**Semi-automatic assembly cell with a six-axis arm**

**Who and why**
- We run assembly work inside customers' plants, and build and maintain the cells ourselves. Hand capping limits output, and a failed robot sent back to its maker stops a site for weeks.

**The work**
- Housings: moulded, 20 mm diameter, 28 mm high, 8 g, with a 17 x 3 mm recess in each end. They come in sets of three: two arrive in bulk, one is laid in by hand.
- Caps: 20 mm diameter, with a plug for the recess. The plug has 0.75 mm of lead-in a side.
- 400 capped housings an hour, two shifts.
- Room for at least four further small operations, to be tooled per customer.
- Four manual work places: two with 1.2 m of table, two with 0.6 m.

**Arm**
- 3 kg payload including the tool.
- Tool face ISO 9409-1-31.5-4-M5, for our stock of grippers.
- Every motor, reducer, brake and encoder replaceable on site from catalogue stock.

**Site**
- Floor 7 x 5 m including the arm's swing; an aisle of at least 1 m between machines.
- Arrives in units through a 1.5 m door, without a crane.
- At most 2,000 kg in all.
- 230 V, 16 A socket, 2.6 kW; air at 6 bar. Indoors and dry.

**Safety**
- An emergency stop at every bench; two-hand controls to ISO 13851.
- The site provides fencing or scanners round the arm.

**Volume and cost**
- 12 cells a year.
- Aim: 60,000 euros of material and bought parts per cell.

**Making**
- We have a general metal workshop with welding, machining and painting. Foundries, sheet metal firms, printers, moulders, extruders, board makers and automation dealers are within normal delivery.

---

**Nine seconds a cap**

400 an hour leaves 9 s for each housing. I plan 6.4 s for one arm cycle: fetch a cap, carry it, press it in and return. If the arm also loaded the two bulk housings of each set at the same pace, it would need 5 x 6.4 / 3 = 10.7 s per capped housing. So the arm only caps, and simple air-driven handlers do the loading at a second station.

**Folding the line**

Each station is 2.3 x 1.1 m. Set end to end with a wide bench at each end, they need 2 x 2.3 + 2 x 1.46 = 7.5 m, which is too long. I put the stations face to back across a 1.25 m aisle and join their right ends with a curved track. The benches stand round them, and the cell stands on about 6.0 x 3.5 m.

The track has two bends of 200 mm radius. Flat belts would need a transfer and another drive at each corner. A side-flexing slat chain takes both bends with one 25 W motor, and its least radius is 150 mm.

**Carrying three housings at once**

An acetal carrier, 85 x 38 x 12 mm, holds a set of three in nests of 20.25 mm bore. Each housing can shift by 0.125 mm a side, well inside the cap's 0.75 mm lead-in. A 90 degree vee in each flank lets a clamp or a spring plunger centre the carrier.

At the rear station a pusher moves a row of 18 carriers along a fixed rail. Its twin 16 mm pistons give 2 x 201 mm² x 0.5 MPa = 201 N. Seven plungers of up to 8 N on 45 degree flanks resist with about 56 N, plus friction. Finished carriers slide down 22 degrees to the track.

Seven identical handlers stand over the rail, each with 100 mm of traverse and 50 mm of lift. Two load housings from 400 mm vibratory bowls. The other five lift the middle housing to a post and back, ready for a customer's tooling.

At the front station a belt 38 mm wide brings the carriers past eight clamps. Four of them lie within the arm's reach, 100 mm apart. That leaves 15 mm between carriers for a 6 mm stopper pin.

**An arm we can repair**

A complete bought arm is less work, but its joints go back to its maker. The service target rules it out, so I build the arm round catalogue strain wave reducers, motors, brakes and encoders.

The farthest housing is 575 mm from the first axis. The wrist centre reaches 40 + 340 + 362 = 742 mm.

J2 is the hard case, with the arm level and 3 kg at the fingertips. Using estimated link masses:

9.81 x (4.7 x 0.17 + 5 x 0.36 + 3.7 x 0.56 + 1.6 x 0.74 + 3 x 0.905) = 84 N m.

| Axis | Static load, N m | Reducer rated / peak, N m | Motor speed at full axis speed / limit, rpm |
|---|---|---|---|
| J2 | 84 | 87 / 204 | 2,470 / 4,000 |
| J3 | 32 | 87 / 204 | 3,700 / 4,000 |
| J4 | 6.6 | 22 / 43 | 2,960 / 3,800 |
| J5 | 6.6 | 16 / 37 | 3,700 / 5,000 |
| J6 | depends on the tool's offset | 5.4 / 19 | 4,800 / 5,000 |

Gravity puts no torque on J1. Bringing about 6 kg m² to 148 deg/s in 0.2 s takes 6 x 12.9 = 77 N m, plus the rotor's share.

J1, J2 and J3 share one drive cartridge. It is generous for J3, but one spare serves three joints. Its brake holds 2 N m x 100 = 200 N m at the joint. The motor's peak, 3.5 N m x 100, exceeds what the reducer may take, so the servo drive limits the motor to 2 N m, or 200 N m at the joint. The smaller motors could overload their reducers too, so it limits J4 to 0.5 N m x 80 = 40 N m, J5 to 0.35 N m x 100 = 35 N m and J6 to 0.2 N m x 80 = 16 N m.

**Two cheeks and a way for the cables**

A one-sided upper arm has fewer pieces, but leaves the reducer's bearing to take all the tilting load and the cables to pass the drive. I use two cheeks. At each end a drive is screwed to one, and a 70 x 90 mm ball bearing supports the other. The harness passes that bearing's hollow trunnion, 61 mm in bore.

At J1 and J4 the harness runs through the drive itself, inside fixed tubes of 22 and 14 mm bore that keep it off the spinning shaft. The gripper's hose leaves the forearm and is coiled outside the wrist.

**Castings for twelve arms a year**

Base, turret, both cheeks, elbow and forearm are sand-cast A356 with walls of about 6 mm. Milling them from solid would mean splitting the closed rooms round the drives and cutting most of each block away. Casting asks for draft, cores, and 2 mm of stock on the faces that are then machined. The five covers are sintered PA12, since 60 a year don't pay for moulds. Motor cans, shafts, trunnions and the wrist housing are turned and milled from bar.

**Decks, frames and benches**

The decks are 15 mm S235 plate: 2.3 x 1.1 x 0.015 m x 7,850 = 298 kg each before holes. The cost aim decides this. Laser-cut steel takes threads directly, where machined aluminium plate would cost more. Going to 25 mm would add 400 kg to the pair and break the mass limit.

The decks are screwed to welded frames of 40 x 40 x 4 mm tube. Panels and doors are folded 1.5 mm sheet. The control boxes hang between the front pedestals.

Benches are 40 x 40 mm aluminium profile with plywood tops, which is enough in a dry room. M8 screws pass one profile and bite 22 mm into the next one's core. Two widths and two table heights cover the four benches, with no welding.

Cabinets and benches have castors that hang 18.5 and 8.5 mm clear while the feet carry. Winding the feet in sets the unit on its wheels.

**Stopping without dropping the part**

Six stop buttons share one two-channel chain. It removes servo torque, lets the brakes close, stops belts and feeders, and vents the air. The gripper is closed by its spring, so it keeps hold. The reset is across the aisle, out of the arm's reach.

**Building and servicing**

Frames are welded and painted, then fitted with control gear and decks. The arm is built aside: J1's drive into the turret, then the base, J2, the drive cheek, the elbow with the finished forearm, then the support cheek, its trunnions and the covers. Conveyor, track and clamps are fitted before the arm, feeders and handlers after it. The track is taken off for the journey and joins the stations again on site.

For service, J1's drive comes out downward with the arm lifted off its base. At J2 and J3 the brake, encoder and board come out through an 86 mm port, once the trunnions, the support cheek and the bearing are off and the bonds of brake disc and encoder ring are parted.

**Check against the brief**

- **Output, 400 an hour:** to be tested; 6.4 s planned against 9 s. The drives' life over two shifts has to be worked out from the cycle's mean torques and speeds.
- **Cap entry:** to be tested on the built arm. First add up the errors of arm, gripper and clamp: the nest leaves them 0.75 - 0.125 = 0.625 mm.
- **Bulk feeding and hand loading:** provided; the bowls must be tuned and tested.
- **Further operations:** met, five stations for four operations.
- **Tables:** met, 1,379 and 709 mm long against 1,200 and 600. The right bench stands outside the track, with its 0.79 m width across the cell's end. Turned to face the aisle, it would have the track 46 mm above its table, with only 67 mm left in front and 226 mm behind.
- **3 kg payload:** to be tested. J2's static torque isn't sure to stay within rating, with only 3 N m to spare on estimated masses. Weigh the links and test the duty. Above 87 N m, the links must get lighter or the reducer larger.
- **Tool face:** met, four M5 threads on a 31.5 mm circle, a 20 mm bore and a 5 mm pin.
- **Service from catalogue parts:** not yet met. All of them are catalogue parts, but in J1 to J4 the motor, brake disc and encoder ring are bonded in, so the quick repair on site is a spare cartridge. That contains our own can and shaft, so the need stays open: either the bonded parts get screwed or clamped seats, or the buyer must say whether a cartridge will do.
- **Floor:** met, 6.0 x 3.5 m standing on 7 x 5 m. The arm can swing about 0.66 m past the front edge, which makes 4.1 m.
- **Aisle:** met, 1.24 m past the door hinges and 1.12 m between the stop buttons of the facing benches, where 1 m is asked. The arm can reach 0.11 m into it, so the site's guarding must cover that. The track closes the aisle's right end, so people enter and leave at the left.
- **Door:** met, 1.18 m for the deepest unit in a 1.5 m opening.
- **No crane:** to be tested. Stations estimated at 600 to 700 kg stand on four castors rated 400 kg each. Castors of 200 kg would carry the weight on a flat floor only: on an uneven one the stiff frame may stand on two of them, corner to corner, 700 / 2 = 350 kg each.
- **Mass:** estimated at 1,700 kg; to be weighed.
- **Supply:** 2.6 kW draws 11.3 A; to be measured. The brief gives one socket, so the bench lamps and the test cabinet under one bench hang on a fourth breaker in the breaker block. Their cable lies on the floor, mostly under the cabinets. At the aisle's right end its branches to the rear and right benches lie in the open, and so does the right bench's stop cable. Lay floor cable covers over them there, so that nobody trips. The rated loads are 2,000 W for the servo drive, 240 W at 24 V, 355 W for belts and feeders and 376 W for lamps and test cabinet, 2,971 W in all. To stay within the 2.6 kW the servo drive is limited to 1.5 kW in its settings, which makes 2,471 W. Losses in the 24 V supply and the belt motors come on top, so lower the setting if the measured draw passes 2.6 kW. The output must be tested with that limit. The air circuits work at 5 bar.
- **Stop at every bench:** met. The long bench has its own, since the short bench's is 0.7 m beyond its end.
- **Two-hand controls:** met on spacing, with 261 mm between button heads on the deck and 271 mm at the bench, against the 260 mm required. The bench's pair is clamped in a slot, where it could slide together, so a steel strap with two holes holds it apart. Shielding is to be tested. Bare buttons on the deck, and collars only 2 mm above those at the bench, would let one hand and an elbow or hip work both buttons. So each of the four sits 20 mm deep in a hood of 33 mm bore, which an elbow rounded to 25 mm enters by 25 - √(25² - 16.5²) = 6 mm. Try both pairs with elbow, forearm and hip. Also measure how fast pusher and bench clamps stop, and work out the buttons' distance from them to ISO 13855.
- **Cost:** not costed; price the parts list against the 60,000 euros before release. Steel decks, the shared drive and printed covers serve it.

Other trade-offs: only J1 has a hard stop, and the other axes rely on the controller's limits. On J2 and J3 that is a miss: they need hard stops too, and the buffers, their seats and the castings behind them have to be worked out for a full-speed impact. J1's stop needs a longer buffer and a stronger seat: 0.5 x 6 x 2.58² = 20 J into a 2.8 mm sleeve wall puts at least 7 kN on its M8 screw. The loose harness loop in the base takes all of J1's twist. Check its free length against the cable makers' limits for twist per metre, and lengthen it if it is too short. One end door of the front cabinet opens only 47 degrees before it meets the track's post.

The model that follows doesn't have the stops on J2 and J3 or the stronger one on J1 yet. Don't release it for building until they are in it.

design.py (build123d, millimetres) builds the pieces and their assembly, and ends with product, the parts list, where each made piece names the folder of its shop programs. Part 1 of 7:

FILE: design.py
"""Semi-automatic assembly cell: two cabinet stations, a six-axis arm, two bowl feeders, conveyors and four benches."""

import functools
import math
from bisect import bisect
from collections import defaultdict
from contextlib import contextmanager
from itertools import accumulate

from build123d import *


# ---------------------------------------------------------------- materials and finishes
STEEL, SHEET, BAR, EXTRUSION, CAST, PLY = "mild steel S235", "steel DC01", "aluminium 6061-T6", "aluminium 6063-T6", "aluminium A356", "plywood"
BLACK, BLUE, ORANGE, RED, CREAM, KHAKI = "#161616 paint", "#1414a8 paint", "#c0620a paint", "#a80808 paint", "#d8d398 paint", "#b9b482 paint"
GREY, MID_GREY, DARK_GREY, GREEN, PALE_GREEN = "#b0b0b0 paint", "#8a8a8a paint", "#454545 paint", "#0aa80a paint", "#70b070 paint"
PINK, PURPLE, TEAL = "#d878d8 paint", "#6a3a6a paint", "#3a7a74 paint"

X, Y, Z = Vector(1, 0, 0), Vector(0, 1, 0), Vector(0, 0, 1)
PITCH = {2.5: 0.45, 3: 0.5, 4: 0.7, 5: 0.8, 6: 1, 8: 1.25, 10: 1.5, 12: 1.75}  # ISO 261 coarse
CLEAR = {2.5: 2.9, 3: 3.4, 4: 4.5, 5: 5.5, 6: 6.6, 8: 9, 10: 11, 12: 13.5}  # ISO 273 medium
BOTH = (-1, 1)
PRESS, JOURNAL = 0.02, 0.01  # a bearing's housing is so much smaller than its ring (ISO 286 N7), its shaft so much larger (k5)
EDGE_BREAK = 0.3  # on cut edges that a hand meets, where the piece is too large to tumble
DOWEL_SLIP = 6.03  # the reamed hole that slips over a dowel of 6

# ---------------------------------------------------------------- parts list
PIECES = {}


def title(make):
    return make.__name__[5:].replace("_", " ").capitalize()


def made(material, finish, also=(), **more):
    """Enters a piece that the shop makes; also: (name, finish) of the same piece in other finishes."""
    def enter(make):
        for name, look in ((title(make), finish), *also):
            PIECES[name] = {"folder": make.__name__[5:], "material": material, "finish": look, **more}
        return functools.cache(make)
    return enter


def bought(sold_as, material, finish, grams, **more):
    """Enters a piece that is bought."""
    def enter(make):
        PIECES[title(make)] = {"bought": sold_as, "material": material, "finish": finish, "grams": grams, **more}
        return functools.cache(make)
    return enter


def threads(d, starts, way, length, male=False, pitch=None):
    return [{"male": male, "d": d, "pitch": pitch or PITCH[d], "from": list(Vector(p)), "to": list(Vector(p) + way * length)} for p in starts]


# ---------------------------------------------------------------- sketches and features
def frame(origin, z=Z, x=None):
    """The place at origin whose own Z and X point along z and x."""
    z = Vector(z)
    return Location(Plane(origin, x if x is not None else (Y if abs(z.X) > 0.9 else X - z * z.X), z))


def polar(r, angle):
    return r * math.cos(math.radians(angle)), r * math.sin(math.radians(angle))


def circle_of(pcd, count, z=0, start=0):
    return [(*polar(pcd / 2, start + 360 * k / count), z) for k in range(count)]


def grid(xs, ys, z=0):
    return [(x, y, z) for x in xs for y in ys]


def outline(points, plane=Plane.XY):
    """A face through corners (u, v) or (u, v, radius)."""
    corners, ends, edges = [Vector(p[0], p[1]) for p in points], [], []
    for k, p in enumerate(corners):
        r = points[k][2] if len(points[k]) > 2 else 0
        a, b = (corners[k - 1] - p).normalized(), (corners[(k + 1) % len(points)] - p).normalized()
        half = math.radians(a.get_angle(b)) / 2
        ends.append((p + a * (r / math.tan(half)), p + (a + b).normalized() * (r / math.sin(half) - r), p + b * (r / math.tan(half))) if r else (p, None, p))
    for k, (start, middle, end) in enumerate(ends):
        if (start - ends[k - 1][2]).length > 1e-6:
            edges.append(Edge.make_line(ends[k - 1][2], start))
        if middle is not None:
            edges.append(Edge.make_three_point_arc(start, middle, end))
    return plane.location * Face(Wire(edges))


def oblong(u0, v0, u1, v1, r=0, plane=Plane.XY):
    return outline([(u0, v0, r), (u1, v0, r), (u1, v1, r), (u0, v1, r)], plane)


def folded(points, t, plane=Plane.XY):
    """The section of a bent sheet: one face runs through the points, the metal lies to its left, and the inside radius is t or a corner's third number."""
    line, near, far = [Vector(p[0], p[1]) for p in points], [], []
    ways = [(b - a).normalized() for a, b in zip(line, line[1:])]
    for k, p in enumerate(line):
        a, b = ways[max(k - 1, 0)], ways[min(k, len(ways) - 1)]
        q, turn = p + Z.cross(a + b) * (t / (1 + a.dot(b))), a.cross(b).Z
        r = points[k][2] if len(points[k]) > 2 else t
        near.append((p.X, p.Y, (r + t * (turn > 0)) * (abs(turn) > 1e-6)))
        far.append((q.X, q.Y, (r + t * (turn < 0)) * (abs(turn) > 1e-6)))
    return outline(near + far[::-1], plane)


def block(x0, y0, z0, x1, y1, z1, r=0, mode=Mode.ADD):
    extrude(oblong(x0, y0, x1, y1, r, Plane.XY.offset(z0)), z1 - z0, dir=Z, mode=mode)


def rod(d, starts, way, length, mode=Mode.ADD):
    with Locations(*[frame(p, way) for p in starts]):
        Cylinder(d / 2, length, align=(Align.CENTER, Align.CENTER, Align.MIN), mode=mode)


def drill(d, starts, way, depth):
    if starts:
        rod(d, starts, way, depth, Mode.SUBTRACT)


def turned(*points, at=Location(), mode=Mode.ADD):
    """Revolves corners (diameter, z) or (diameter, z, radius) about Z."""
    revolve(at * outline([(p[0] / 2, *p[1:]) for p in points], Plane.XZ), Axis(at.position, Plane(at).z_dir), mode=mode)


def ring(outside, bore, z0, z1, mode=Mode.ADD):
    turned((bore, z0), (outside, z0), (outside, z1), (bore, z1), mode=mode)


def break_edges(sheet, t, size):
    """Chamfers outline and windows on both sides of a flat or bent sheet, t thick; size 0 leaves it as the laser cuts it."""
    cut = [face for face in sheet.faces() if face.area < 0.5 * t * sum(edge.length for edge in face.edges())]
    skin = [edge for face in sheet.faces() if face not in cut for edge in face.edges() if not edge.is_closed]
    if size:
        chamfer([edge for edge in skin if skin.count(edge) == 1], size)


# ---------------------------------------------------------------- standard parts
CAP_HEAD = {3: (5.5, 2.5), 4: (7, 3), 5: (8.5, 4), 6: (10, 5), 8: (13, 6), 10: (16, 8), 12: (18, 10)}  # ISO 4762: head, key
BUTTON_HEAD = {3: (5.7, 1.65, 2), 4: (7.6, 2.2, 2.5), 5: (9.5, 2.75, 3), 6: (10.5, 3.3, 4), 8: (14, 4.4, 5)}  # ISO 7380: head, height, key
NUT = {6: (10, 5.2)}  # ISO 7040: across flats, height of the hexagon
CLINCH = {4: (7.9, 5.4)}  # self-clinching nut: body, shank


def hexagon(flats, z0, z1, mode=Mode.ADD):
    extrude(outline([polar(flats / math.sqrt(3), 60 * k) for k in range(6)], Plane.XY.offset(z0)), z1 - z0, dir=Z, mode=mode)


@functools.cache
def make_cap_screw(d, length):
    head, key = CAP_HEAD[d]
    with BuildPart() as screw:
        turned((0, -length), (d, -length), (d, 0), (head, 0), (head, 0.9 * d), (head - 0.2 * d, d), (0, d))
        hexagon(key, 0.45 * d, d, Mode.SUBTRACT)
    return screw.part


@functools.cache
def make_button_screw(d, length):
    head, high, key = BUTTON_HEAD[d]
    with BuildPart() as screw:
        turned((0, -length), (d, -length), (d, 0), (head, 0), (head, 0.15 * high), (0.85 * head, 0.55 * high), (1.3 * key, high), (0, high))
        hexagon(key, 0.4 * high, high, Mode.SUBTRACT)
    return screw.part


@functools.cache
def make_set_screw(d, length):
    with BuildPart() as screw:
        rod(d, [(0, 0, 0)], -Z, length)
        hexagon(d / 2, -length / 2, 0, Mode.SUBTRACT)
    return screw.part


@functools.cache
def make_clinch_nut(d):
    body, shank = CLINCH[d]
    with BuildPart() as nut:
        turned((d, -0.9), (shank, -0.9), (shank, 0), (body, 0), (body, 2), (d, 2))
    return nut.part


@functools.cache
def make_lock_nut(d):
    flats, high = NUT[d]
    with BuildPart() as nut:
        hexagon(flats, 0, high)
        turned((0, high), (0.94 * flats, high), (0.8 * flats, high + 0.3 * d), (0, high + 0.3 * d))  # nylon insert
        Hole(d / 2)
    return nut.part


@functools.cache
def make_dowel(d, length):
    with BuildPart() as dowel:
        turned((0, 0), (d - 1, 0), (d, 0.5), (d, length - 0.5), (d - 1, length), (0, length))
    return dowel.part


@functools.cache
def make_cable_bush(hole):
    with BuildPart() as bush:
        turned((hole - 3, -8), (hole - 1, -8), (hole + 0.2, -6), (hole + 0.2, 0), (hole + 6, 0), (hole + 6, 1), (hole + 4, 2), (hole - 3, 2))
    return bush.part


def bearing_ring(size, outer):
    """One ring of a sealed ball bearing (bore, outside, width); the outer one carries balls and seals."""
    bore, outside, width = size
    land = bore + 0.32 * (outside - bore)
    with BuildPart() as race:
        if outer:
            seal = outside - 0.32 * (outside - bore)
            turned((land + 0.1, 0.3), (seal, 0.3), (seal, 0), (outside, 0), (outside, width), (seal, width), (seal, width - 0.3), (land + 0.1, width - 0.3))
        else:
            ring(land, bore, 0, width)
    return race.part


def levelling_foot(d, base, top, seat):
    """Stands on z = 0; the stud ends at top, and its lock nut bears at seat."""
    with BuildPart() as foot:
        turned((0, 0), (base, 0), (base, 5), (2 * d, 16), (d, 16), (d, top), (0, top))
        hexagon(1.6 * d, 16, 16 + 0.6 * d)
        hexagon(1.6 * d, seat - 0.8 * d, seat)
    return foot.part


CASTOR_WHEEL, CASTOR_TRAIL, CASTOR_DROP = 75, 22, 62
LIGHT_WHEEL, HEAVY_WHEEL = (26, 8), (40, 12)  # a castor wheel's width and axle


def castor_fork(d, stem, wheel=LIGHT_WHEEL):
    (wide, axle), half = wheel, wheel[0] / 2 + 1
    with BuildPart() as fork:
        turned((0, -14), (wide + 24, -14), (wide + 24, -6), (24, -6), (24, 0), (d, 0), (d, stem), (0, stem))
        for side in BOTH:
            extrude(outline([(-18, -14), (18, -14), (CASTOR_TRAIL + 12, -CASTOR_DROP - 10, 6), (CASTOR_TRAIL - 12, -CASTOR_DROP - 10, 6)], Plane.XZ.offset(half * side)), 3, dir=-Y * side)
        rod(axle, [(CASTOR_TRAIL, -half - 3, -CASTOR_DROP)], Y, 2 * half + 6)
    return fork.part


def castor_wheel(size=LIGHT_WHEEL):
    half, bore = size[0] / 2, size[1] + 0.1
    with BuildPart() as wheel:
        turned((bore, -half), (CASTOR_WHEEL, -half, 5), (CASTOR_WHEEL, half, 5), (bore, half), at=frame((CASTOR_TRAIL, 0, -CASTOR_DROP), Y))
    return wheel.part


# ================================================================ benches
# A bench's own X runs along it from the first tall post; the worker sits at -Y.
PROFILE, SLOT, LIP, SLOT_FLOOR, CORE, CORNER_HOLES = 40, 8.2, 4.5, 7.75, 6.8, 30.5  # 40 x 40 profile with slot 8 and a core for M8
HALF = PROFILE / 2
CORE_THREAD, FOOT_STUD = 26, 14  # a foot winds in by the difference, which sets the bench on its castors
JOINT_SCREW, JOINT_WASHER = 65, (28, 3)  # the washer bridges the slot's lips and bears on the solid corners
WIDE, NARROW, BENCH_DEPTH = 1420, 750, 700  # between the posts' centres
POST_FOOT, TALL_POST, SHORT_POST = 70, 1930, 1450
LEG_OUT, ARM_OUT, TABLE_BACK = 200, 340, 55  # front legs, and the front and back rails on the arms, before the tall posts
BOARD = 18
LOW_TABLE, HIGH_TABLE, LOWER_SHELF, UPPER_SHELF, HIGH_SHELF = 800, 900, 950, 1200, 1300  # top faces
BOTTOM_SIDE, BOTTOM_STUB, CHUTE_RAIL, DIVIDER_RAIL = 110, 150, 390, 887  # rails' centres
BOTTOM_RAIL, TOP_ARM = BOTTOM_SIDE + BOARD, TALL_POST - HALF
LAMP_CARRIER, NOTICE_RAILS = ARM_OUT - TABLE_BACK - PROFILE, (1540, 1790)
SHELF_INSET = 130  # the lower shelf's rails, from the posts
LAMP = {WIDE: 880, NARROW: 500}
BOARD_SCREW_IN = 60  # from a rail's end
CHUTE = {WIDE: 1120, NARROW: 250}
CHUTE_SHEET, CHUTE_LIP, CHUTE_SCREW_IN = 1.5, 45, 40
HALF_RAIL = NARROW / 2 - PROFILE
BENCHES = {"left bench": Pos(-30, 698) * Rot(0, 0, 180), "long bench": Pos(-2300, 2720), "short bench": Pos(-780, 2720), "right bench": Pos(3640, 1900) * Rot(0, 0, 180)}
PARTS_STANDS = [(x, 170) for x in (245, 450, 1040, 1245)]


def carrier_of(top):
    """The centre of the rail under a board."""
    return top - BOARD - HALF


@functools.cache
def profile_section():
    side = [(HALF, -SLOT / 2), (HALF - LIP, -SLOT / 2), (HALF - LIP, -10), (13, -10), (SLOT_FLOOR, -4.75), (SLOT_FLOOR, 4.75), (13, 10), (HALF - LIP, 10), (HALF - LIP, SLOT / 2), (HALF, SLOT / 2), (HALF, HALF, 2)]
    quarters = [(*Vector(p[0], p[1]).rotate(Axis.Z, 90 * k), *p[2:]) for k in range(4) for p in side]
    with BuildSketch() as section:
        add(outline([(p[0], p[1], *p[3:]) for p in quarters]))
        Circle(CORE / 2, mode=Mode.SUBTRACT)
        with GridLocations(CORNER_HOLES, CORNER_HOLES, 2, 2):
            Circle(2.75, mode=Mode.SUBTRACT)
    return section.sketch


def profile(length, along_x=(), along_y=(), d=CLEAR[8], tapped=(0, 1)):
    """A length of profile along Z, with cross holes at these heights, and its core tapped at these ends."""
    with BuildPart() as bar:
        extrude(profile_section(), length, dir=Z)
        drill(d, [(HALF, 0, z) for z in along_x], -X, PROFILE)
        drill(d, [(0, HALF, z) for z in along_y], -Y, PROFILE)
        for end in tapped:
            drill(8, [(0, 0, end * length)], Z * (1 - 2 * end), CORE_THREAD)
    return bar.part


def post(top, along_x, along_y, tapped=(0,)):
    with BuildPart() as bar:
        add(profile(top - POST_FOOT, [z - POST_FOOT for z in along_x], [z - POST_FOOT for z in along_y], tapped=tapped))
        chamfer(bar.faces().sort_by(Axis.Z)[0].outer_wire().edges(), EDGE_BREAK)
        if 1 not in tapped:  # its top lies open
            chamfer(bar.edges().group_by(Axis.Z)[-1], EDGE_BREAK)
    return bar.part


SHELF_RAILS = [carrier_of(top) for top in (UPPER_SHELF, HIGH_SHELF)]
SIDE_RAILS = [BOTTOM_SIDE, carrier_of(LOWER_SHELF), UPPER_SHELF - HALF, HIGH_SHELF - HALF]


@made(EXTRUSION, BLACK)
def make_tall_post():
    return post(TALL_POST, [BOTTOM_RAIL, CHUTE_RAIL, DIVIDER_RAIL, *SHELF_RAILS, *NOTICE_RAILS], [*SIDE_RAILS, BOTTOM_STUB, carrier_of(LOW_TABLE), carrier_of(HIGH_TABLE), TOP_ARM])


@made(EXTRUSION, BLACK)
def make_short_post():
    return post(SHORT_POST, [BOTTOM_RAIL, *SHELF_RAILS], SIDE_RAILS)


@made(EXTRUSION, BLACK)
def make_low_leg():
    return post(carrier_of(LOW_TABLE) - HALF, [BOTTOM_RAIL], [BOTTOM_STUB], (0, 1))


@made(EXTRUSION, BLACK)
def make_high_leg():
    return post(carrier_of(HIGH_TABLE) - HALF, [BOTTOM_RAIL], [BOTTOM_STUB], (0, 1))


@made(EXTRUSION, BLACK)
def make_divider_post():
    return profile(NOTICE_RAILS[0] - DIVIDER_RAIL - PROFILE, [SHELF_RAILS[1] - DIVIDER_RAIL - HALF])


@made(EXTRUSION, BLACK)
def make_side_rail():
    return profile(BENCH_DEPTH - PROFILE, [SHELF_INSET - HALF, BENCH_DEPTH - SHELF_INSET - HALF])


@made(EXTRUSION, BLACK)
def make_bench_arm():
    with BuildPart() as bar:
        add(profile(ARM_OUT, [TABLE_BACK - HALF, ARM_OUT - HALF], [LEG_OUT - HALF], tapped=(0,)))
        chamfer(bar.edges().group_by(Axis.Z)[-1], EDGE_BREAK)
    return bar.part


@made(EXTRUSION, BLACK)
def make_stub_rail():
    return profile(LEG_OUT - PROFILE)


@made(EXTRUSION, BLACK)
def make_lamp_carrier():
    return profile(LAMP_CARRIER, [LAMP_CARRIER / 2])


def board_rail(length):
    return profile(length, along_y=[BOARD_SCREW_IN, length - BOARD_SCREW_IN], d=CLEAR[4])


def lamp_rail(width, middle=()):
    length = width - PROFILE
    return profile(length, [length / 2 + s * (LAMP[width] + PROFILE) / 2 for s in BOTH], middle)


@made(EXTRUSION, BLACK, also=[("Wide foot rail", MID_GREY)])
def make_wide_rail():
    return board_rail(WIDE - PROFILE)


@made(EXTRUSION, BLACK, also=[("Narrow foot rail", GREY)])
def make_narrow_rail():
    return board_rail(NARROW - PROFILE)


@made(EXTRUSION, BLACK)
def make_half_rail():
    return board_rail(HALF_RAIL)


@made(EXTRUSION, BLACK)
def make_wide_lamp_rail():
    return lamp_rail(WIDE)


@made(EXTRUSION, BLACK)
def make_narrow_lamp_rail():
    return lamp_rail(NARROW, [(NARROW - PROFILE) / 2])


@made(EXTRUSION, BLACK)
def make_divided_shelf_rail():
    length = NARROW - PROFILE
    with BuildPart() as rail:
        add(board_rail(length))
        drill(CLEAR[4], [(0, HALF, length - HALF_RAIL + BOARD_SCREW_IN)], -Y, PROFILE)
        drill(CLEAR[8], [(0, HALF, length / 2)], -Y, PROFILE)
    return rail.part


WOOD_SCREW, WOOD_PILOT = 40, 2.8
WOOD_BITE = WOOD_SCREW - HALF - SLOT_FLOOR


def bench_board(length, y0, y1, rails):
    """Laminated plywood on z = 0, as long as the rails that it is screwed to."""
    with BuildPart() as board:
        block(0.5, y0, 0, length - 0.5, y1, BOARD)
        drill(WOOD_PILOT, grid((BOARD_SCREW_IN, length - BOARD_SCREW_IN), rails), Z, WOOD_BITE + 0.75)
    return board.part


TABLE_SPAN = (-ARM_OUT - HALF, HALF, (-ARM_OUT, -TABLE_BACK))
UPPER_SPAN = (-HALF, BENCH_DEPTH + HALF, (0, BENCH_DEPTH))
LOWER_SPAN = (HALF + 5, BENCH_DEPTH + HALF, (SHELF_INSET, BENCH_DEPTH - SHELF_INSET))


@made(PLY, CREAM, also=[("Wide grey table", GREY)])
def make_wide_table():
    return bench_board(WIDE - PROFILE, *TABLE_SPAN)


@made(PLY, ORANGE, also=[("Narrow grey table", GREY)])
def make_narrow_table():
    return bench_board(NARROW - PROFILE, TABLE_SPAN[0], -HALF - 1, TABLE_SPAN[2])


@made(PLY, CREAM, also=[("Wide grey shelf", GREY)])
def make_wide_shelf():
    return bench_board(WIDE - PROFILE, *UPPER_SPAN)


@made(PLY, CREAM)
def make_narrow_shelf():
    return bench_board(NARROW - PROFILE, *UPPER_SPAN)


@made(PLY, GREY)
def make_half_shelf():
    return bench_board(HALF_RAIL, *UPPER_SPAN)


@made(PLY, GREY)
def make_wide_lower_shelf():
    return bench_board(WIDE - PROFILE, *LOWER_SPAN)


@made(PLY, CREAM, also=[("Narrow grey lower shelf", GREY)])
def make_narrow_lower_shelf():
    return bench_board(NARROW - PROFILE, *LOWER_SPAN)


NOTICE, NOTICE_PLAY = 7.5, 0.8  # the instruction board stands in the coated slots of two posts and two rails, with room to swell at its ends and top


def notice_board(width):
    with BuildPart() as board:
        block(SLOT_FLOOR + NOTICE_PLAY, -NOTICE / 2, SLOT_FLOOR, width - SLOT_FLOOR - NOTICE_PLAY, NOTICE / 2, NOTICE_RAILS[1] - NOTICE_RAILS[0] - SLOT_FLOOR - NOTICE_PLAY)
        if width == NARROW:
            block(width / 2 - JOINT_WASHER[0] / 2 - 2, -NOTICE, 0, width / 2 + JOINT_WASHER[0] / 2 + 2, NOTICE, HALF + JOINT_WASHER[1] + 6, mode=Mode.SUBTRACT)  # clears the divider's screw
    return board.part


@made("MDF", MID_GREY)
def make_wide_notice_board():
    return notice_board(WIDE)


@made("MDF", "#8c8a70 paint", also=[("Narrow grey notice board", MID_GREY)])
def make_narrow_notice_board():
    return notice_board(NARROW)


def chute(width, edge):
    """Empty trays slide back down it; its lips lie on two rails."""
    high, low = CHUTE_RAIL + HALF, BOTTOM_RAIL + HALF
    with BuildPart() as slide:
        extrude(folded([(-HALF, high), (CHUTE_LIP - HALF, high), (BENCH_DEPTH + HALF - CHUTE_LIP, low), (BENCH_DEPTH + HALF, low)], CHUTE_SHEET, Plane.YZ), CHUTE[width], dir=X)
        break_edges(slide, CHUTE_SHEET, edge)
        drill(CLEAR[8], grid((CHUTE_SCREW_IN, CHUTE[width] - CHUTE_SCREW_IN), (0, BENCH_DEPTH)), Z, high + 5)
    return slide.part


@made(SHEET, "#c8c8c8 paint", also=[("Wide cream chute", KHAKI)])
def make_wide_chute(edge=EDGE_BREAK):
    return chute(WIDE, edge)


@made(SHEET, CREAM, also=[("Narrow grey chute", MID_GREY)])
def make_narrow_chute(edge=EDGE_BREAK):
    return chute(NARROW, edge)


def bench_lamp(length):
    with BuildPart() as lamp:
        extrude(outline([(-75, -25), (-45, 18, 8), (45, 18, 8), (75, -25), (70, -25), (42, 12), (14, 12), (14, -14, 10), (-14, -14, 10), (-14, 12), (-42, 12), (-70, -25)], Plane.YZ), length, dir=X)
        drill(8, [(0, 0, 0)], X, 16)
        drill(8, [(length, 0, 0)], -X, 16)
    return lamp.part


def lamp_threads(length):
    return threads(8, [(0, 0, 0)], X, 16) + threads(8, [(length, 0, 0)], -X, 16)


@bought("LED bench lamp 880 mm, 230 V 24 W", "aluminium", GREY, 1400, threads=lamp_threads(LAMP[WIDE]))
def make_long_lamp():
    return bench_lamp(LAMP[WIDE])


@bought("LED bench lamp 880 mm, cream, 230 V 24 W", "aluminium", CREAM, 1400, threads=lamp_threads(LAMP[WIDE]))
def make_long_cream_lamp():
    return bench_lamp(LAMP[WIDE])


@bought("LED bench lamp 500 mm, 230 V 14 W", "aluminium", GREY, 850, threads=lamp_threads(LAMP[NARROW]))
def make_short_lamp():
    return bench_lamp(LAMP[NARROW])


@bought("LED bench lamp 500 mm, cream, 230 V 14 W", "aluminium", CREAM, 850, threads=lamp_threads(LAMP[NARROW]))
def make_short_cream_lamp():
    return bench_lamp(LAMP[NARROW])


@bought("levelling foot M8 x 70 with lock nut, base 40", "zinc steel", "black steel", 60, threads=threads(8, [(0, 0, POST_FOOT)], Z, FOOT_STUD, True))
def make_bench_foot():
    return levelling_foot(8, 40, POST_FOOT + FOOT_STUD, POST_FOOT)


@bought("profile connecting screw M8 x 65, button head with captive washer 28 x 3", "steel", "black steel", 38, threads=threads(8, [(0, 0, JOINT_WASHER[1] - JOINT_SCREW)], Z, 28, True))
def make_joint_screw():
    with BuildPart() as screw:
        rod(JOINT_WASHER[0], [(0, 0, 0)], Z, JOINT_WASHER[1])
        add(Pos(0, 0, JOINT_WASHER[1]) * make_button_screw(8, JOINT_SCREW))
    return screw.part


@bought("swivel castor 75, stem M8", "zinc steel", "black steel", 190, threads=threads(8, [(0, 0, 0)], Z, 10, True))
def make_bench_castor_fork():
    return castor_fork(8, 10)


@bought("swivel castor 75, stem M8", "polyurethane", "black plastic", 90)
def make_bench_castor_wheel():
    return castor_wheel()


@bought("sliding T-nut M8 for slot 8", "mild steel", "zinc steel", 6, threads=threads(8, [(0, 0, 0)], -Z, 7))
def make_slot_nut():
    with BuildPart() as nut:
        extrude(outline([(-9.5, 0), (-9.5, -2.5), (-5, -7), (5, -7), (9.5, -2.5), (9.5, 0)], Plane.YZ), 7, dir=X, both=True)
        Hole(4)
    return nut.part


@bought("pan head wood screw 4 x 40", "steel", "zinc steel", 3, threads=threads(4, [(0, 0, -12)], -Z, WOOD_SCREW - 12, True, -1.8))
def make_wood_screw():
    with BuildPart() as screw:
        turned((0, -WOOD_SCREW), (4, 4 - WOOD_SCREW), (4, 0), (7.6, 0), (7.6, 1.6), (5, 2.8), (0, 2.8))
        hexagon(2.5, 1, 2.8, Mode.SUBTRACT)
    return screw.part


BUTTON_BOX, BUTTON_LUG = (68, 53), (46, 3)  # side and depth; reach and thickness of its lug
STOP_STATION, START_STATION = "emergency stop station 68 x 68, head 40, 2 NC", "two-hand start station 68 x 68, shrouded button, 1 NO and 1 NC"


def button_box(collar):
    """Its back lies on z = 0, with the lug's hole at -X."""
    side, deep = BUTTON_BOX
    with BuildPart() as box:
        block(-side / 2, -side / 2, 0, side / 2, side / 2, deep, 6)
        block(-BUTTON_LUG[0] - 12, -12, 0, 0, 12, BUTTON_LUG[1], 4)
        ring(collar, collar - 5, deep, deep + 14)
        drill(CLEAR[8], [(-BUTTON_LUG[0], 0, 0)], Z, BUTTON_LUG[1])
        drill(22, [(0, 0, deep)], -Z, 12)
    return box.part


@bought(STOP_STATION, "PC", "black plastic", 130)
def make_stop_station_box():
    return button_box(36)


@bought(STOP_STATION, "PA6", "red plastic", 28)
def make_stop_station_head():
    return stop_head()


@bought(START_STATION, "PC", "black plastic", 130, threads=threads(22, [(0, 0, BUTTON_BOX[1])], -Z, 12, False, 1.5))
def make_start_station_box():
    return button_box(44)


@bought(START_STATION, "PC", "dark grey plastic", 14, threads=threads(22, [(0, 0, 0)], -Z, 12, True, 1.5))
def make_start_station_head():
    return push_head()


BUTTON_HOOD = (38, 33, 34, 2)  # outside, bore, height, and the floor that the button's head clamps
START_STRAP, START_PITCH = (30, 2), 300  # the strap's width and thickness; from one start button of the bench to the other


@made(BAR, "black anodised aluminium")
def make_button_hood():
    """Fingers reach the two-hand button in it; an elbow or a hip doesn't."""
    outside, bore, high, floor = BUTTON_HOOD
    with BuildPart() as hood:
        turned((PANEL_BUSH, 0), (outside, 0), (outside, high, 1), (bore, high, 1), (bore, floor), (PANEL_BUSH, floor))
    return hood.part


@made(STEEL, "zinc steel")
def make_start_strap():
    """Lies behind the bench's two start buttons and holds them apart; its origin is behind the first."""
    wide, thick = START_STRAP
    with BuildPart() as strap:
        block(-BUTTON_LUG[0] - 12, -wide / 2, 0, START_PITCH + BUTTON_BOX[0] / 2, wide / 2, thick, 4)
        chamfer(strap.edges().group_by(Axis.Z)[-1], EDGE_BREAK)
        drill(CLEAR[8], [(x - BUTTON_LUG[0], 0, 0) for x in (0, START_PITCH)], Z, thick)
    return strap.part


BENCH_BUTTONS = {"left bench": [("Stop", 130)], "long bench": [("Stop", 1290)], "short bench": [("Start", 90), ("Start", 90 + START_PITCH), ("Stop", 640)], "right bench": [("Stop", 620)]}  # along the front rail
STAND_NECK = (70, 76, 108)  # diameter, from, to


@made(BAR, MID_GREY)
def make_parts_stand():
    """Holds a stack of rings for the worker: foot, neck, dish and spike."""
    with BuildPart() as stand:
        turned((0, 0), (150, 0), (150, 12), (120, 70), (120, STAND_NECK[1]), STAND_NECK[:2], STAND_NECK[::2], (120, STAND_NECK[2]), (120, 122), (50, 126), (30, 170), (0, 170))
    return stand.part


TESTER = (180, 560, 700)  # test cabinet under the left bench: wide, deep, high
TESTER_AT, TESTER_STRAP = 1170, 3


@bought("test and power cabinet 180 x 560 x 700 on a mounting strap, 230 V 300 W", "steel", MID_GREY, 16000)
def make_tester_cabinet():
    wide, deep, high = TESTER
    with BuildPart() as cabinet:
        block(0, -HALF, 0, wide, BENCH_DEPTH + HALF, TESTER_STRAP)
        block(0, BENCH_DEPTH - 30 - deep, TESTER_STRAP, wide, BENCH_DEPTH - 30, high, 6)
        block(15, BENCH_DEPTH - 32, 20, wide - 15, BENCH_DEPTH, high - 20, mode=Mode.SUBTRACT)  # door
        drill(CLEAR[8], grid([wide / 2], (0, BENCH_DEPTH)), Z, TESTER_STRAP)
    return cabinet.part


# ================================================================ cabinets
LENGTH, WIDTH, DECK, DECK_PLATE, STATION_PITCH = 2300, 1100, 800, 15, 2350
TUBE, TUBE_WALL = 40, 4
FRAME_FOOT, FRAME_TOP = 130, DECK - DECK_PLATE
SILL, LINTEL = FRAME_FOOT + TUBE, FRAME_TOP - TUBE
OPENING, OPENING_MIDDLE = LINTEL - SILL, (LINTEL + SILL) / 2
MULLIONS = (350, LENGTH / 2, LENGTH - 350)
NARROW_BAY, WIDE_BAY, END_BAY = MULLIONS[0] - 1.5 * TUBE, MULLIONS[1] - MULLIONS[0] - TUBE, WIDTH - 2 * TUBE
BEARERS, BEARER_HOLES = (680, 1100, 1310, 1730), (120, 290, WIDTH - 120)
DECK_SCREWS = grid(BEARERS, BEARER_HOLES[::2])
FOOT_PLATE, FOOT_IN, CASTOR_IN = (110, 230, 12), 60, 185
PANEL_SHEET, PANEL_DEPTH, PANEL_HOLE, PANEL_SCREWS, PANEL_GAP = 1.5, 22, 12, 415, 1  # a shim fills the gap at each screw
DOOR_DEPTH, DOOR_GAP, DOOR_SWING, HINGE_PITCH, HINGE_OUT = 15, 3, 110, 420, 5  # a hinge's pin stands so far before the door, and beside it
POST_SWING = 46.55  # one end door opens only as far as the track's post
PULL, PULL_IN = (26, 86), 36
BAY_PULLS = grid((-58, 58), (-115, 115))
CATCH_AT, CATCH_DOWN, CATCH_SIDE = 18, 24, 25
BOX, BOXES, BOX_RETURN = (630, 400, 565), (575, 1205), 30  # the control boxes: size, left edges
BOX_FOOT = LINTEL - BOX[2]
GEAR_PLATE = (520, 470, 5)
GEAR_SCREWS = grid((-240, 240), (-215, 215))
PAN, AIR_INLET, PAN_EARTH = 4, (1800, 200), (1250, 520, 0)


def square_tube(length):
    with BuildPart() as tube:
        block(-TUBE / 2, -TUBE / 2, 0, TUBE / 2, TUBE / 2, length, TUBE_WALL)
        block(TUBE_WALL - TUBE / 2, TUBE_WALL - TUBE / 2, 0, TUBE / 2 - TUBE_WALL, TUBE / 2 - TUBE_WALL, length, mode=Mode.SUBTRACT)
    return tube.part


def upright(foot, top, sides, back):
    """Its outer face is -Y. Tapped for the panels in these X walls, and at x = back in the +Y wall."""
    heights = [OPENING_MIDDLE - foot + s * PANEL_SCREWS / 2 for s in BOTH]
    with BuildPart() as tube:
        add(square_tube(top - foot))
        for side in sides:
            drill(4, [(side * TUBE / 2, PANEL_HOLE - TUBE / 2, z) for z in heights], -X * side, TUBE_WALL)
        drill(4, [(back, TUBE / 2, z) for z in heights], -Y, TUBE_WALL)
    return tube.part


@made(STEEL, BLUE)
def make_corner_post():
    return upright(FRAME_FOOT, FRAME_TOP, [1], PANEL_HOLE - TUBE / 2)


@made(STEEL, BLUE)
def make_mullion():
    return upright(SILL, LINTEL, BOTH, 0)


@made(STEEL, BLUE)
def make_pedestal_post():
    with BuildPart() as tube:
        add(upright(FRAME_FOOT, LINTEL, BOTH, 0))
        chamfer(tube.edges().group_by(Axis.Z)[0], EDGE_BREAK)
    return tube.part


@made(STEEL, BLUE)
def make_long_tube():
    return square_tube(LENGTH - 2 * TUBE)


@made(STEEL, BLUE)
def make_short_tube():
    return square_tube(NARROW_BAY)


@made(STEEL, BLUE)
def make_cross_tube():
    return square_tube(END_BAY)


@made(STEEL, BLUE)
def make_deck_bearer():
    with BuildPart() as bearer:
        add(square_tube(END_BAY))
        drill(CLEAR[8], [(0, TUBE / 2, y - TUBE) for y in BEARER_HOLES], -Y, TUBE)
    return bearer.part


@made(STEEL, BLUE)
def make_foot_plate():
    wide, long, thick = FOOT_PLATE
    with BuildPart() as plate:
        extrude(outline([(6, 6, 4), (wide, 6, 4), (wide, long, 20), (6, long, 4)]), thick / 2, both=True)
        drill(12, [(FOOT_IN, y, thick) for y in (FOOT_IN, CASTOR_IN)], -Z, 2 * thick)
    return plate.part


@bought("levelling foot M12 x 120 with lock nut, base 80, 500 kg", "zinc steel", "grey steel", 240, threads=threads(12, [(0, 0, FRAME_FOOT - FOOT_PLATE[2])], Z, 22, True))
def make_cabinet_foot():
    return levelling_foot(12, 80, FRAME_FOOT + 10, FRAME_FOOT - FOOT_PLATE[2])


@bought("heavy-duty swivel castor 75 x 40, nylon wheel, stem M12, 400 kg", "zinc steel", "black steel", 360, threads=threads(12, [(0, 0, 0)], Z, 16, True))
def make_cabinet_castor_fork():
    return castor_fork(12, 16, HEAVY_WHEEL)


@bought("heavy-duty swivel castor 75 x 40, nylon wheel, stem M12, 400 kg", "PA6", "black plastic", 190)
def make_cabinet_castor_wheel():
    return castor_wheel(HEAVY_WHEEL)


def tray(wide, high, deep, t=PANEL_SHEET):
    """Its outer face lies on z = 0, centred; four flanges stand up."""
    with BuildPart() as sheet:
        extrude(folded([(-wide / 2, deep), (-wide / 2, 0), (wide / 2, 0), (wide / 2, deep)], t, Plane.XZ), high / 2 - 2 * t, both=True)
        extrude(folded([(-high / 2, deep), (-high / 2, 0), (high / 2, 0), (high / 2, deep)], t, Plane.YZ), wide / 2 - 2 * t, both=True)
    return sheet.part


def pull_windows(centres):
    for x, y, _ in centres:
        block(x - PULL[0] / 2, y - PULL[1] / 2, 0, x + PULL[0] / 2, y + PULL[1] / 2, PANEL_SHEET, 1, Mode.SUBTRACT)


def panel(wide, pulls=()):
    with BuildPart() as sheet:
        add(tray(wide - 2 * PANEL_GAP, OPENING - 4, PANEL_DEPTH))
        drill(CLEAR[4] + 0.5, [(-wide / 2, s * PANEL_SCREWS / 2, PANEL_HOLE) for s in BOTH], X, wide)
        pull_windows(pulls)
    return sheet.part


@bought("shim washer 5 x 15 x 1", "steel", "zinc steel", 1.2)
def make_panel_shim():
    with BuildPart() as shim:
        ring(15, CLEAR[4] + 0.5, 0, PANEL_GAP)
    return shim.part


def door(wide, high=OPENING - 2 * DOOR_GAP):
    """Its hinges are at +X."""
    with BuildPart() as sheet:
        add(tray(wide, high, DOOR_DEPTH))
        pull_windows([(PULL_IN - wide / 2, 0, 0)])
    return sheet.part


def door_width(bay):
    return (bay - 3 * DOOR_GAP) / 2


@made(SHEET, MID_GREY, also=[("Narrow back panel", KHAKI)])
def make_narrow_panel():
    return panel(NARROW_BAY)


@made(SHEET, KHAKI)
def make_service_panel():
    return panel(NARROW_BAY, BAY_PULLS)


@made(SHEET, KHAKI)
def make_back_panel():
    return panel(WIDE_BAY)


@made(SHEET, KHAKI)
def make_end_panel():
    return panel(END_BAY)


PEDESTAL_WAY = LINTEL - 55  # height of the cables' hole


@made(SHEET, MID_GREY)
def make_pedestal_side():
    with BuildPart() as sheet:
        add(panel(END_BAY))
        drill(50, [(0, PEDESTAL_WAY - OPENING_MIDDLE, 0)], Z, PANEL_SHEET)
    return sheet.part


@made(SHEET, KHAKI)
def make_front_door():
    return door(door_width(WIDE_BAY))


@made(SHEET, KHAKI)
def make_end_door():
    return door(door_width(END_BAY))


BOX_DOOR = (BOX[0] - 2 * BOX_RETURN - 2 * DOOR_GAP, BOX[2] - 2 * PANEL_SHEET - 2 * DOOR_GAP)
DOOR_LOCK, MAIN_SWITCH, DOOR_STOP, PANEL_BUSH = (30 - BOX_DOOR[0] / 2, 0), (-85, 0), (-100, -140), 22.3
LOCK_BARREL, LOCK_GRIP, CAM = (19, 16), 20, (35, 16, 2)  # thread and flats; door's face to keeper's back; length, width, thickness


@made(SHEET, KHAKI)
def make_box_door():
    with BuildPart() as sheet:
        add(tray(*BOX_DOOR, DOOR_DEPTH))
        with BuildSketch(), Locations(DOOR_LOCK):
            Circle(LOCK_BARREL[0] / 2 + 0.1)
            Rectangle(PANEL_BUSH, LOCK_BARREL[1] + 0.2, mode=Mode.INTERSECT)
        extrude(amount=PANEL_SHEET, mode=Mode.SUBTRACT)
    return sheet.part


@made(SHEET, KHAKI)
def make_switch_door():
    with BuildPart() as sheet:
        add(make_box_door())
        drill(PANEL_BUSH, [MAIN_SWITCH, DOOR_STOP], Z, PANEL_SHEET)
    return sheet.part


BOX_ROOF_WAY, BOX_FLOOR_WAY, BOX_INLET = (293, 154), (250, 130), (80, 200)  # for cables
FLOOR_LANES, ROOF_LANES = circle_of(24, 6) + circle_of(50, 14), {11: [(-8, 0, 0)], 7: [(7, 0, 0)]}
BOX_EARTH = (120, 300, PANEL_SHEET)


def entry_plate(hole, ways):
    """Shuts a cable hole against fingers; ways: places by diameter, each closed by a membrane until a cable is pushed through."""
    with BuildPart() as plate:
        turned((0, -8), (hole - 1, -8), (hole + 0.2, -6), (hole + 0.2, 0), (hole + 6, 0), (hole + 6, 2, 1), (0, 2))
        for d, places in ways.items():
            drill(d, [(x, y, 2) for x, y, _ in places], -Z, 10)
    return plate.part


@bought("push-in cable entry plate for a 70 mm hole, 20 ways with membranes, IP54", "rubber", "black rubber", 40)
def make_floor_entry():
    return entry_plate(70, {7: FLOOR_LANES})


@bought("push-in cable entry plate for a 40 mm hole, 2 ways with membranes, IP54", "rubber", "black rubber", 14)
def make_roof_entry():
    return entry_plate(40, ROOF_LANES)


@made(SHEET, KHAKI)
def make_box_wrapper(edge=EDGE_BREAK):
    wide, deep, high = BOX
    with BuildPart() as wrapper:
        extrude(folded([(0, 0), (deep, 0), (deep, high), (0, high)], PANEL_SHEET, Plane.YZ), wide, dir=X)
        break_edges(wrapper, PANEL_SHEET, edge)
        drill(CLEAR[8], grid([x - BOXES[0] for x in BEARERS[:2]], BEARER_HOLES[:2], high), -Z, PANEL_SHEET)
        drill(40, [(*BOX_ROOF_WAY, high)], -Z, PANEL_SHEET)
        drill(70, [BOX_FLOOR_WAY], Z, PANEL_SHEET)
        drill(20.5, [BOX_INLET], Z, PANEL_SHEET)
        drill(CLEAR[5], [(wide / 2 + x, deep, high / 2 + z) for x, z, _ in GEAR_SCREWS], -Y, PANEL_SHEET)
    return wrapper.part


@made(SHEET, KHAKI)
def make_box_end(edge=EDGE_BREAK):
    with BuildPart() as end:
        add(tray(BOX[1] - PANEL_SHEET, BOX[2] - 2 * PANEL_SHEET, BOX_RETURN))
        for y in (-200, -180, -160, 160, 180, 200):  # vents
            block(-60, y - 3, 0, 60, y + 3, PANEL_SHEET, 2.5, Mode.SUBTRACT)
        break_edges(end, PANEL_SHEET, edge)
    return end.part


@made(STEEL, BLUE)
def make_catch_tab():
    with BuildPart() as tab:
        extrude(outline([(-45, 0), (-45, -40, 5), (45, -40, 5), (45, 0)]), 3, dir=Z)
    return tab.part


def pot_magnet(d):
    with BuildPart() as magnet:
        rod(d, [(0, 0, 0)], Z, CATCH_AT - PANEL_SHEET)
    return magnet.part


@bought("pot magnet 20 x 16.5, 40 N", "steel", "zinc steel", 35)
def make_door_magnet():
    return pot_magnet(20)


@bought("pot magnet 13 x 16.5, 12 N", "steel", "zinc steel", 15)
def make_box_magnet():
    """Light enough for a door that is drawn open by its key."""
    return pot_magnet(13)


HINGE_LONG, HINGE_PIN, HINGE_PLAY = 60, 5, 1  # the end play takes the powder coat and the scatter of the welded leaves


@bought("weld-on loose-pin hinge 60: frame leaf with two knuckles", "mild steel S235", "black steel", 22)
def make_hinge_frame_leaf():
    half = HINGE_LONG / 2
    with BuildPart() as leaf:
        block(5.6, HINGE_OUT - 2, -half, 14, HINGE_OUT, half)
        for z in (-half, half / 2):
            rod(9.6, [(0, 0, z)], Z, half / 2)
            block(0, HINGE_OUT - 2, z, 6, HINGE_OUT, z + half / 2)
        Hole(HINGE_PIN / 2)
    return leaf.part


@bought("weld-on loose-pin hinge 60: door leaf with stop at 110 degrees, end play 1", "mild steel S235", "black steel", 20)
def make_hinge_door_leaf():
    half, knuckle = HINGE_LONG / 2, HINGE_LONG / 4 - HINGE_PLAY / 2
    with BuildPart() as leaf:
        block(-26, HINGE_OUT - 2, -half, -5.6, HINGE_OUT, half)
        block(-6, HINGE_OUT - 2, -knuckle, -2, HINGE_OUT - 0.4, knuckle)
        rod(9.6, [(0, 0, -knuckle)], Z, 2 * knuckle)
        extrude(Rot(0, 0, -DOOR_SWING) * oblong(3, 0, 10, HINGE_OUT - 2), knuckle, both=True)  # stop
        Hole(HINGE_PIN / 2 + 0.05)
    return leaf.part


@bought("knurled hinge pin 5 x 60 with head", "steel", "zinc steel", 10)
def make_hinge_pin():
    with BuildPart() as pin:
        turned((0, -HINGE_LONG), (HINGE_PIN - 1, -HINGE_LONG), (HINGE_PIN, 1 - HINGE_LONG), (HINGE_PIN, 0), (8, 0), (8, 1.2), (6.4, 2), (0, 2))
    return pin.part


@bought("snap-in flush pull 34 x 94 for 1.5 mm sheet", "ABS", "black plastic", 14)
def make_flush_pull():
    x, y = PULL[0] / 2 - 0.1, PULL[1] / 2 - 0.1
    with BuildPart() as pull:
        block(-x - 4, -y - 4, -2, x + 4, y + 4, 0, 3)
        block(-x, -y, 0, x, y, 13, 1.5)
        block(1.5 - x, 1.5 - y, -2, x - 1.5, y - 1.5, 11.5, 1, Mode.SUBTRACT)
        for s in BOTH:
            extrude(outline([(s * x, PANEL_SHEET + 0.05), (s * (x + 0.5), PANEL_SHEET + 0.05), (s * x, 6)], Plane.XZ), 12, both=True)  # barbs
    return pull.part


# Panel fittings for a 22.3 hole (IEC 60947-5-1): the front's threaded neck passes the sheet and the back screws on.
NECK = dict(threads=threads(22, [(0, 0, 0)], -Z, 12, True, 1.5))
NECK_NUT = dict(threads=threads(22, [(0, 0, -PANEL_SHEET)], -Z, 12, False, 1.5))


def fitting_front(*shape, neck=12):
    with BuildPart() as front:
        turned((0, -neck), (22, -neck), (22, 0), *shape)
    return front.part


def fitting_back(wide, high, deep, wall=PANEL_SHEET):
    with BuildPart() as back:
        block(-wide / 2, -high / 2, -deep, wide / 2, high / 2, -wall, 4)
        drill(22, [(0, 0, -wall)], -Z, 12.5)
    return back.part


def push_head(neck=12):
    return fitting_front((29, 0), (29, 12, 5), (0, 12), neck=neck)


def stop_head():
    return fitting_front((29.5, 0), (29.5, 11), (20, 11), (20, 20), (40, 20), (40, 36, 8), (0, 39))


@bought("main switch 25 A, 2 poles, lockable", "PA6", "black plastic", 50, **NECK)
def make_main_switch_knob():
    with BuildPart() as knob:
        add(fitting_front((76, 0), (76, 14, 3), (0, 14)))
        block(-8, -34, 14, 8, 34, 34, 5)
    return knob.part


@bought("main switch 25 A, 2 poles, lockable", "PA6", "grey plastic", 120, **NECK_NUT)
def make_main_switch_contacts():
    return fitting_back(48, 60, 62)


@bought("illuminated push button 22 mm, 1 NO, LED 24 V", "PC", "dark grey plastic", 14, **NECK)
def make_reset_button_head():
    return push_head()


@bought("illuminated push button 22 mm, 1 NO, LED 24 V", "PA6", "black plastic", 24, **NECK_NUT)
def make_reset_button_contacts():
    return fitting_back(29, 29, 40)


DECK_BUTTON, DECK_NECK = "flush push button 22 mm with long neck, 1 NO and 1 NC", DECK_PLATE + 10


@bought(DECK_BUTTON, "PC", "dark grey plastic", 18, threads=threads(22, [(0, 0, 0)], -Z, DECK_NECK, True, 1.5))
def make_deck_button_head():
    return push_head(DECK_NECK)


@bought(DECK_BUTTON, "PA6", "black plastic", 24, threads=threads(22, [(0, 0, -DECK_PLATE)], -Z, 12, False, 1.5))
def make_deck_button_contacts():
    return fitting_back(29, 29, DECK_PLATE + 38, DECK_PLATE)


CAM_LOCK = "quarter-turn key lock, barrel 19 with flats 16, grip 20, tongue 35"


@bought(CAM_LOCK, "zinc", "chrome", 21, threads=threads(LOCK_BARREL[0], [(0, 0, 0)], -Z, LOCK_GRIP, True, 1))
def make_lock_barrel():
    d, flats = LOCK_BARREL
    with BuildPart() as barrel_body:
        turned((13.1, -LOCK_GRIP), (d, -LOCK_GRIP), (d, 0), (23, 0), (23, 1.5), (21, 2.5), (13.1, 2.5))
        for s in BOTH:
            block(-d, s * flats / 2, -LOCK_GRIP, d, s * d, 0, mode=Mode.SUBTRACT)
    return barrel_body.part


@bought(CAM_LOCK, "zinc steel", "zinc steel", 3, threads=threads(LOCK_BARREL[0], [(0, 0, -PANEL_SHEET)], -Z, 3, False, 1))
def make_lock_ring():
    with BuildPart() as nut:
        hexagon(22, -PANEL_SHEET - 3, -PANEL_SHEET)
        Hole(LOCK_BARREL[0] / 2)
    return nut.part


@bought(CAM_LOCK, "zinc", "zinc steel", 25)
def make_lock_cam():
    """Plug and cam; locked, it points along -X."""
    long, wide, thick = CAM
    root = -LOCK_GRIP - 0.2
    with BuildPart() as cam:
        rod(13, [(0, 0, 2.5)], -Z, 2.5 - root)
        extrude(outline([(-long, -wide / 2, 3), (wide / 2, -wide / 2, 7), (wide / 2, wide / 2, 7), (-long, wide / 2, 3)], Plane.XY.offset(root)), thick, dir=-Z)
        block(-1.15, -3.9, -14, 1.15, 3.9, 2.5, mode=Mode.SUBTRACT)  # keyway
    return cam.part


CLIP_AT, CLIP_UP = 190, 9  # on the switch door


@bought("self-adhesive cable clip 20 x 20", "PA6", "white plastic", 2)
def make_cable_clip():
    with BuildPart() as clip:
        block(-10, -10, 0, 10, 10, 2, 2)
        block(-4, -6, 2, 4, 6, CLIP_UP + 6)
        drill(7.2, [(-4, 0, CLIP_UP)], X, 8)
    return clip.part


@bought("emergency stop button 22 mm, head 40, 2 NC", "PA6", "red plastic", 28, **NECK)
def make_stop_button_head():
    return stop_head()


@bought("emergency stop button 22 mm, head 40, 2 NC", "PA6", "grey plastic", 32, **NECK_NUT)
def make_stop_button_contacts():
    return fitting_back(30, 40, 47)


@bought("cable gland M20 with lock nut", "PA6", "black plastic", 12, threads=threads(20, [(0, 0, 0)], -Z, 9, True, 1.5))
def make_mains_gland():
    with BuildPart() as gland:
        turned((11, -9), (20, -9), (20, 0), (26, 0), (26, 20, 5), (11, 20))
    return gland.part


@bought("cable gland M20 with lock nut", "PA6", "black plastic", 3, threads=threads(20, [(0, 0, -PANEL_SHEET)], -Z, 5, False, 1.5))
def make_mains_gland_nut():
    with BuildPart() as nut:
        hexagon(26, -PANEL_SHEET - 5, -PANEL_SHEET)
        Hole(10)
    return nut.part


# Panel gear: size (wide, high, deep) and place on its plate. Each has a foot with two holes for M4.
GEAR_FOOT = 12
SWITCH_GEAR = {"Servo drive": ((300, 200, 190), (70, -80)), "Breaker block": ((128, 90, 75), (-170, 140)), "Safety relay": ((68, 100, 110), (-170, -60)), "Contactor pair": ((90, 80, 90), (60, 140))}
LOGIC_GEAR = {"Controller": ((260, 100, 90), (0, 140)), "Power supply": ((160, 100, 45), (-120, -60)), "Motor starter": ((90, 100, 80), (120, -60))}
PAN_GEAR = [("Valve island", (416, 90, 70), (1450, 300)), ("Air service unit", (110, 70, 190), (1800, 300)), ("Feeder controller", (90, 170, 110), (870, 450)), ("Feeder controller", (90, 170, 110), (1360, 520)), ("Safety module", (68, 100, 110), (1650, 520))]


def gear_holes(size, at=(0, 0)):
    return [(at[0], at[1] + s * (size[1] + GEAR_FOOT) / 2, 2) for s in BOTH]


def panel_gear(size, terminals):
    wide, high, deep = size
    with BuildPart() as gear:
        block(-wide / 2, -high / 2 - GEAR_FOOT, 0, wide / 2, high / 2 + GEAR_FOOT, 2)
        block(-wide / 2, -high / 2, 2, wide / 2, high / 2, deep - 10, 2)
        for k in range(terminals):
            x = wide * ((k + 0.5) / terminals - 0.5)
            block(x - 0.3 * wide / terminals, -high / 3, deep - 10, x + 0.3 * wide / terminals, high / 3, deep)
        drill(CLEAR[4], gear_holes(size), -Z, 2)
    return gear.part


@bought("six-axis servo drive and robot controller, 230 V 2 kW: four axes at 300 V and two at 48 V, 10 A peak each, safe torque off, brake outputs 24 V", "aluminium", DARK_GREY, 7500)
def make_servo_drive():
    return panel_gear(SWITCH_GEAR["Servo drive"][0], 6)


@bought("circuit breakers with 30 mA residual current device and earth terminals, 230 V 16 A, 5 ways", "PA6", "white plastic", 650)
def make_breaker_block():
    return panel_gear(SWITCH_GEAR["Breaker block"][0], 5)


@bought("safety relay 24 V, two channels, four safe outputs, manual reset", "PA6", "yellow plastic", 380)
def make_safety_relay():
    return panel_gear(SWITCH_GEAR["Safety relay"][0], 3)


@bought("two safety contactors in series with mirror contacts, 230 V 12 A, coils 24 V", "PA6", "dark grey plastic", 700)
def make_contactor_pair():
    return panel_gear(SWITCH_GEAR["Contactor pair"][0], 2)


@bought("safety module 24 V: stop input, two two-hand controls, three safe outputs", "PA6", "yellow plastic", 380)
def make_safety_module():
    return panel_gear(PAN_GEAR[4][1], 3)


@bought("PLC 24 V, 48 inputs, 32 outputs", "PC-ABS", "dark grey plastic", 900)
def make_controller():
    return panel_gear(LOGIC_GEAR["Controller"][0], 5)


@bought("enclosed power supply 230 V to 24 V 10 A, fused", "aluminium", "aluminium", 750)
def make_power_supply():
    return panel_gear(LOGIC_GEAR["Power supply"][0], 1)


@bought("twin speed controller for geared motors, 230 V 2 x 25 W, run inputs 24 V", "PC-ABS", "grey plastic", 400)
def make_motor_starter():
    return panel_gear(LOGIC_GEAR["Motor starter"][0], 2)


@bought("valve island, 24 valves 5/2, 24 V, with vacuum ejectors and a bus node of 48 inputs", "aluminium", "aluminium", 3400)
def make_valve_island():
    return panel_gear(PAN_GEAR[0][1], 26)


@bought("air service unit G1/4: lockable valve, filter, regulator, dump valve 24 V", "aluminium", "grey plastic", 1100)
def make_air_service_unit():
    return panel_gear(PAN_GEAR[1][1], 3)


@bought("vibratory feeder controller 230 V 2 x 3 A, each set from 40 to 120 Hz, run inputs 24 V", "aluminium", "aluminium", 1200)
def make_feeder_controller():
    return panel_gear(PAN_GEAR[2][1], 2)

LUG, PLATE_EARTH = (1.5, 18), (-170, 40, 0)  # thickness and reach; its place on a gear plate


@bought("ring lug M4 for 2.5 mm2", "copper", "tin", 2)
def make_earth_lug():
    with BuildPart() as lug:
        block(-5, -5, 0, 9, 5, LUG[0], 3)
        rod(5, [(7, 0, 2.6)], X, LUG[1] - 7)
        drill(4.3, [(0, 0, 0)], Z, LUG[0])
    return lug.part


SMALL_LUG = (0.8, 10)


@bought("ring lug M3 for 0.75 mm2", "copper", "tin", 0.4)
def make_small_earth_lug():
    with BuildPart() as lug:
        rod(5.5, [(0, 0, 0)], Z, SMALL_LUG[0])
        block(0, -1.4, 0, 6, 1.4, SMALL_LUG[0])
        rod(2.6, [(4, 0, 1.4)], X, SMALL_LUG[1] - 4)
        drill(3.2, [(0, 0, 0)], Z, SMALL_LUG[0])
    return lug.part


DOOR_EARTH, FRAME_EARTH = (230, 200, PANEL_SHEET), (BEARERS[1], 560, LINTEL)


@bought("weld-on earthing tab 6.3", "mild steel S235", "zinc steel", 0.8)
def make_earth_tab():
    with BuildPart() as tab:
        extrude(folded([(-12, 0), (0.8, 0), (0.8, 10)], 0.8, Plane.XZ), 3.15, both=True)
    return tab.part


@made(STEEL, "zinc steel")
def make_gear_plate():
    wide, high, thick = GEAR_PLATE
    with BuildPart() as plate:
        block(-wide / 2, -high / 2, -thick, wide / 2, high / 2, 0, 5)
        drill(5, GEAR_SCREWS, -Z, thick)
        drill(4, [PLATE_EARTH], -Z, thick)
        drill(4, [p for size, at in (*SWITCH_GEAR.values(), *LOGIC_GEAR.values()) for p in gear_holes(size, at)], -Z, thick + 2)
    return plate.part


@made(STEEL, BLUE)
def make_floor_pan():
    with BuildPart() as pan:
        block(TUBE + 2, TUBE + 2, -PAN, LENGTH - TUBE - 2, WIDTH - TUBE - 2, 0, 5)
        drill(4, [PAN_EARTH, *(p for _, size, at in PAN_GEAR for p in gear_holes(size, at))], -Z, PAN + 2)
        drill(24, [AIR_INLET], -Z, PAN)
    return pan.part


# ================================================================ the arm
# Its own frame: J1 on Z, the deck at z = 0, the forearm along +Y, the drive sides at +X.
ROBOT_AT = (1030, 260)
J1_SEAT, J2_OUT, J2_HEIGHT, UPPER_ARM, J4_OFFSET, J4_SEAT, FOREARM, FLANGE = 160, 40, 330, 340, 40, 88, 360, 80
STOCK, WALL = 2, 6  # machining stock and wall of the castings


def section(x, y0, y1, z0, z1, n, mid, slope, side):
    """The outline across X at x: y0 to y1 wide at height mid, z0 to z1 high. n: 2 an ellipse, 3 full, 6 nearly square; (above, below) if they differ. Both halves lean in from mid by slope, the draft."""
    y, half, edges = (y0 + y1) / 2, (y1 - y0) / 2, []
    for high, power in zip((z1 - mid, z0 - mid), n if isinstance(n, tuple) else (n, n)):
        if abs(high) < 1e-6:
            edges.append(Edge.make_line((x, y1, mid), (x, y0, mid)))
            continue
        lean = min(slope * abs(high), 0.6 * half)
        turns = [k * math.pi / 400 for k in range(401)]
        rise = [abs(math.sin(t)) ** (2 / power) if 0 < k < 400 else 0 for k, t in enumerate(turns)]
        fine = [Vector(x, y + (half - lean * r) * math.copysign(abs(math.cos(t)) ** (2 / power), math.cos(t)), mid + high * r) for t, r in zip(turns, rise)]
        run = [0, *accumulate((b - a).length for a, b in zip(fine, fine[1:]))]
        spots = [(bisect(run, s := run[-1] * k / 12) - 1, s) for k in range(1, 12)]
        points = [fine[0], *(fine[i] + (fine[i + 1] - fine[i]) * ((s - run[i]) / (run[i + 1] - run[i])) for i, s in spots), fine[-1]]
        ways = [Vector(0, -lean, way * high).normalized() * (run[-1] / 12) for way in (1, -1)]
        edges.append(Edge.make_spline(points, ways, parameters=list(range(13)), scale=False))
    return Wire([edges[side < 0], Edge.make_line((x, y0, mid), (x, y1, mid))] if side else edges)
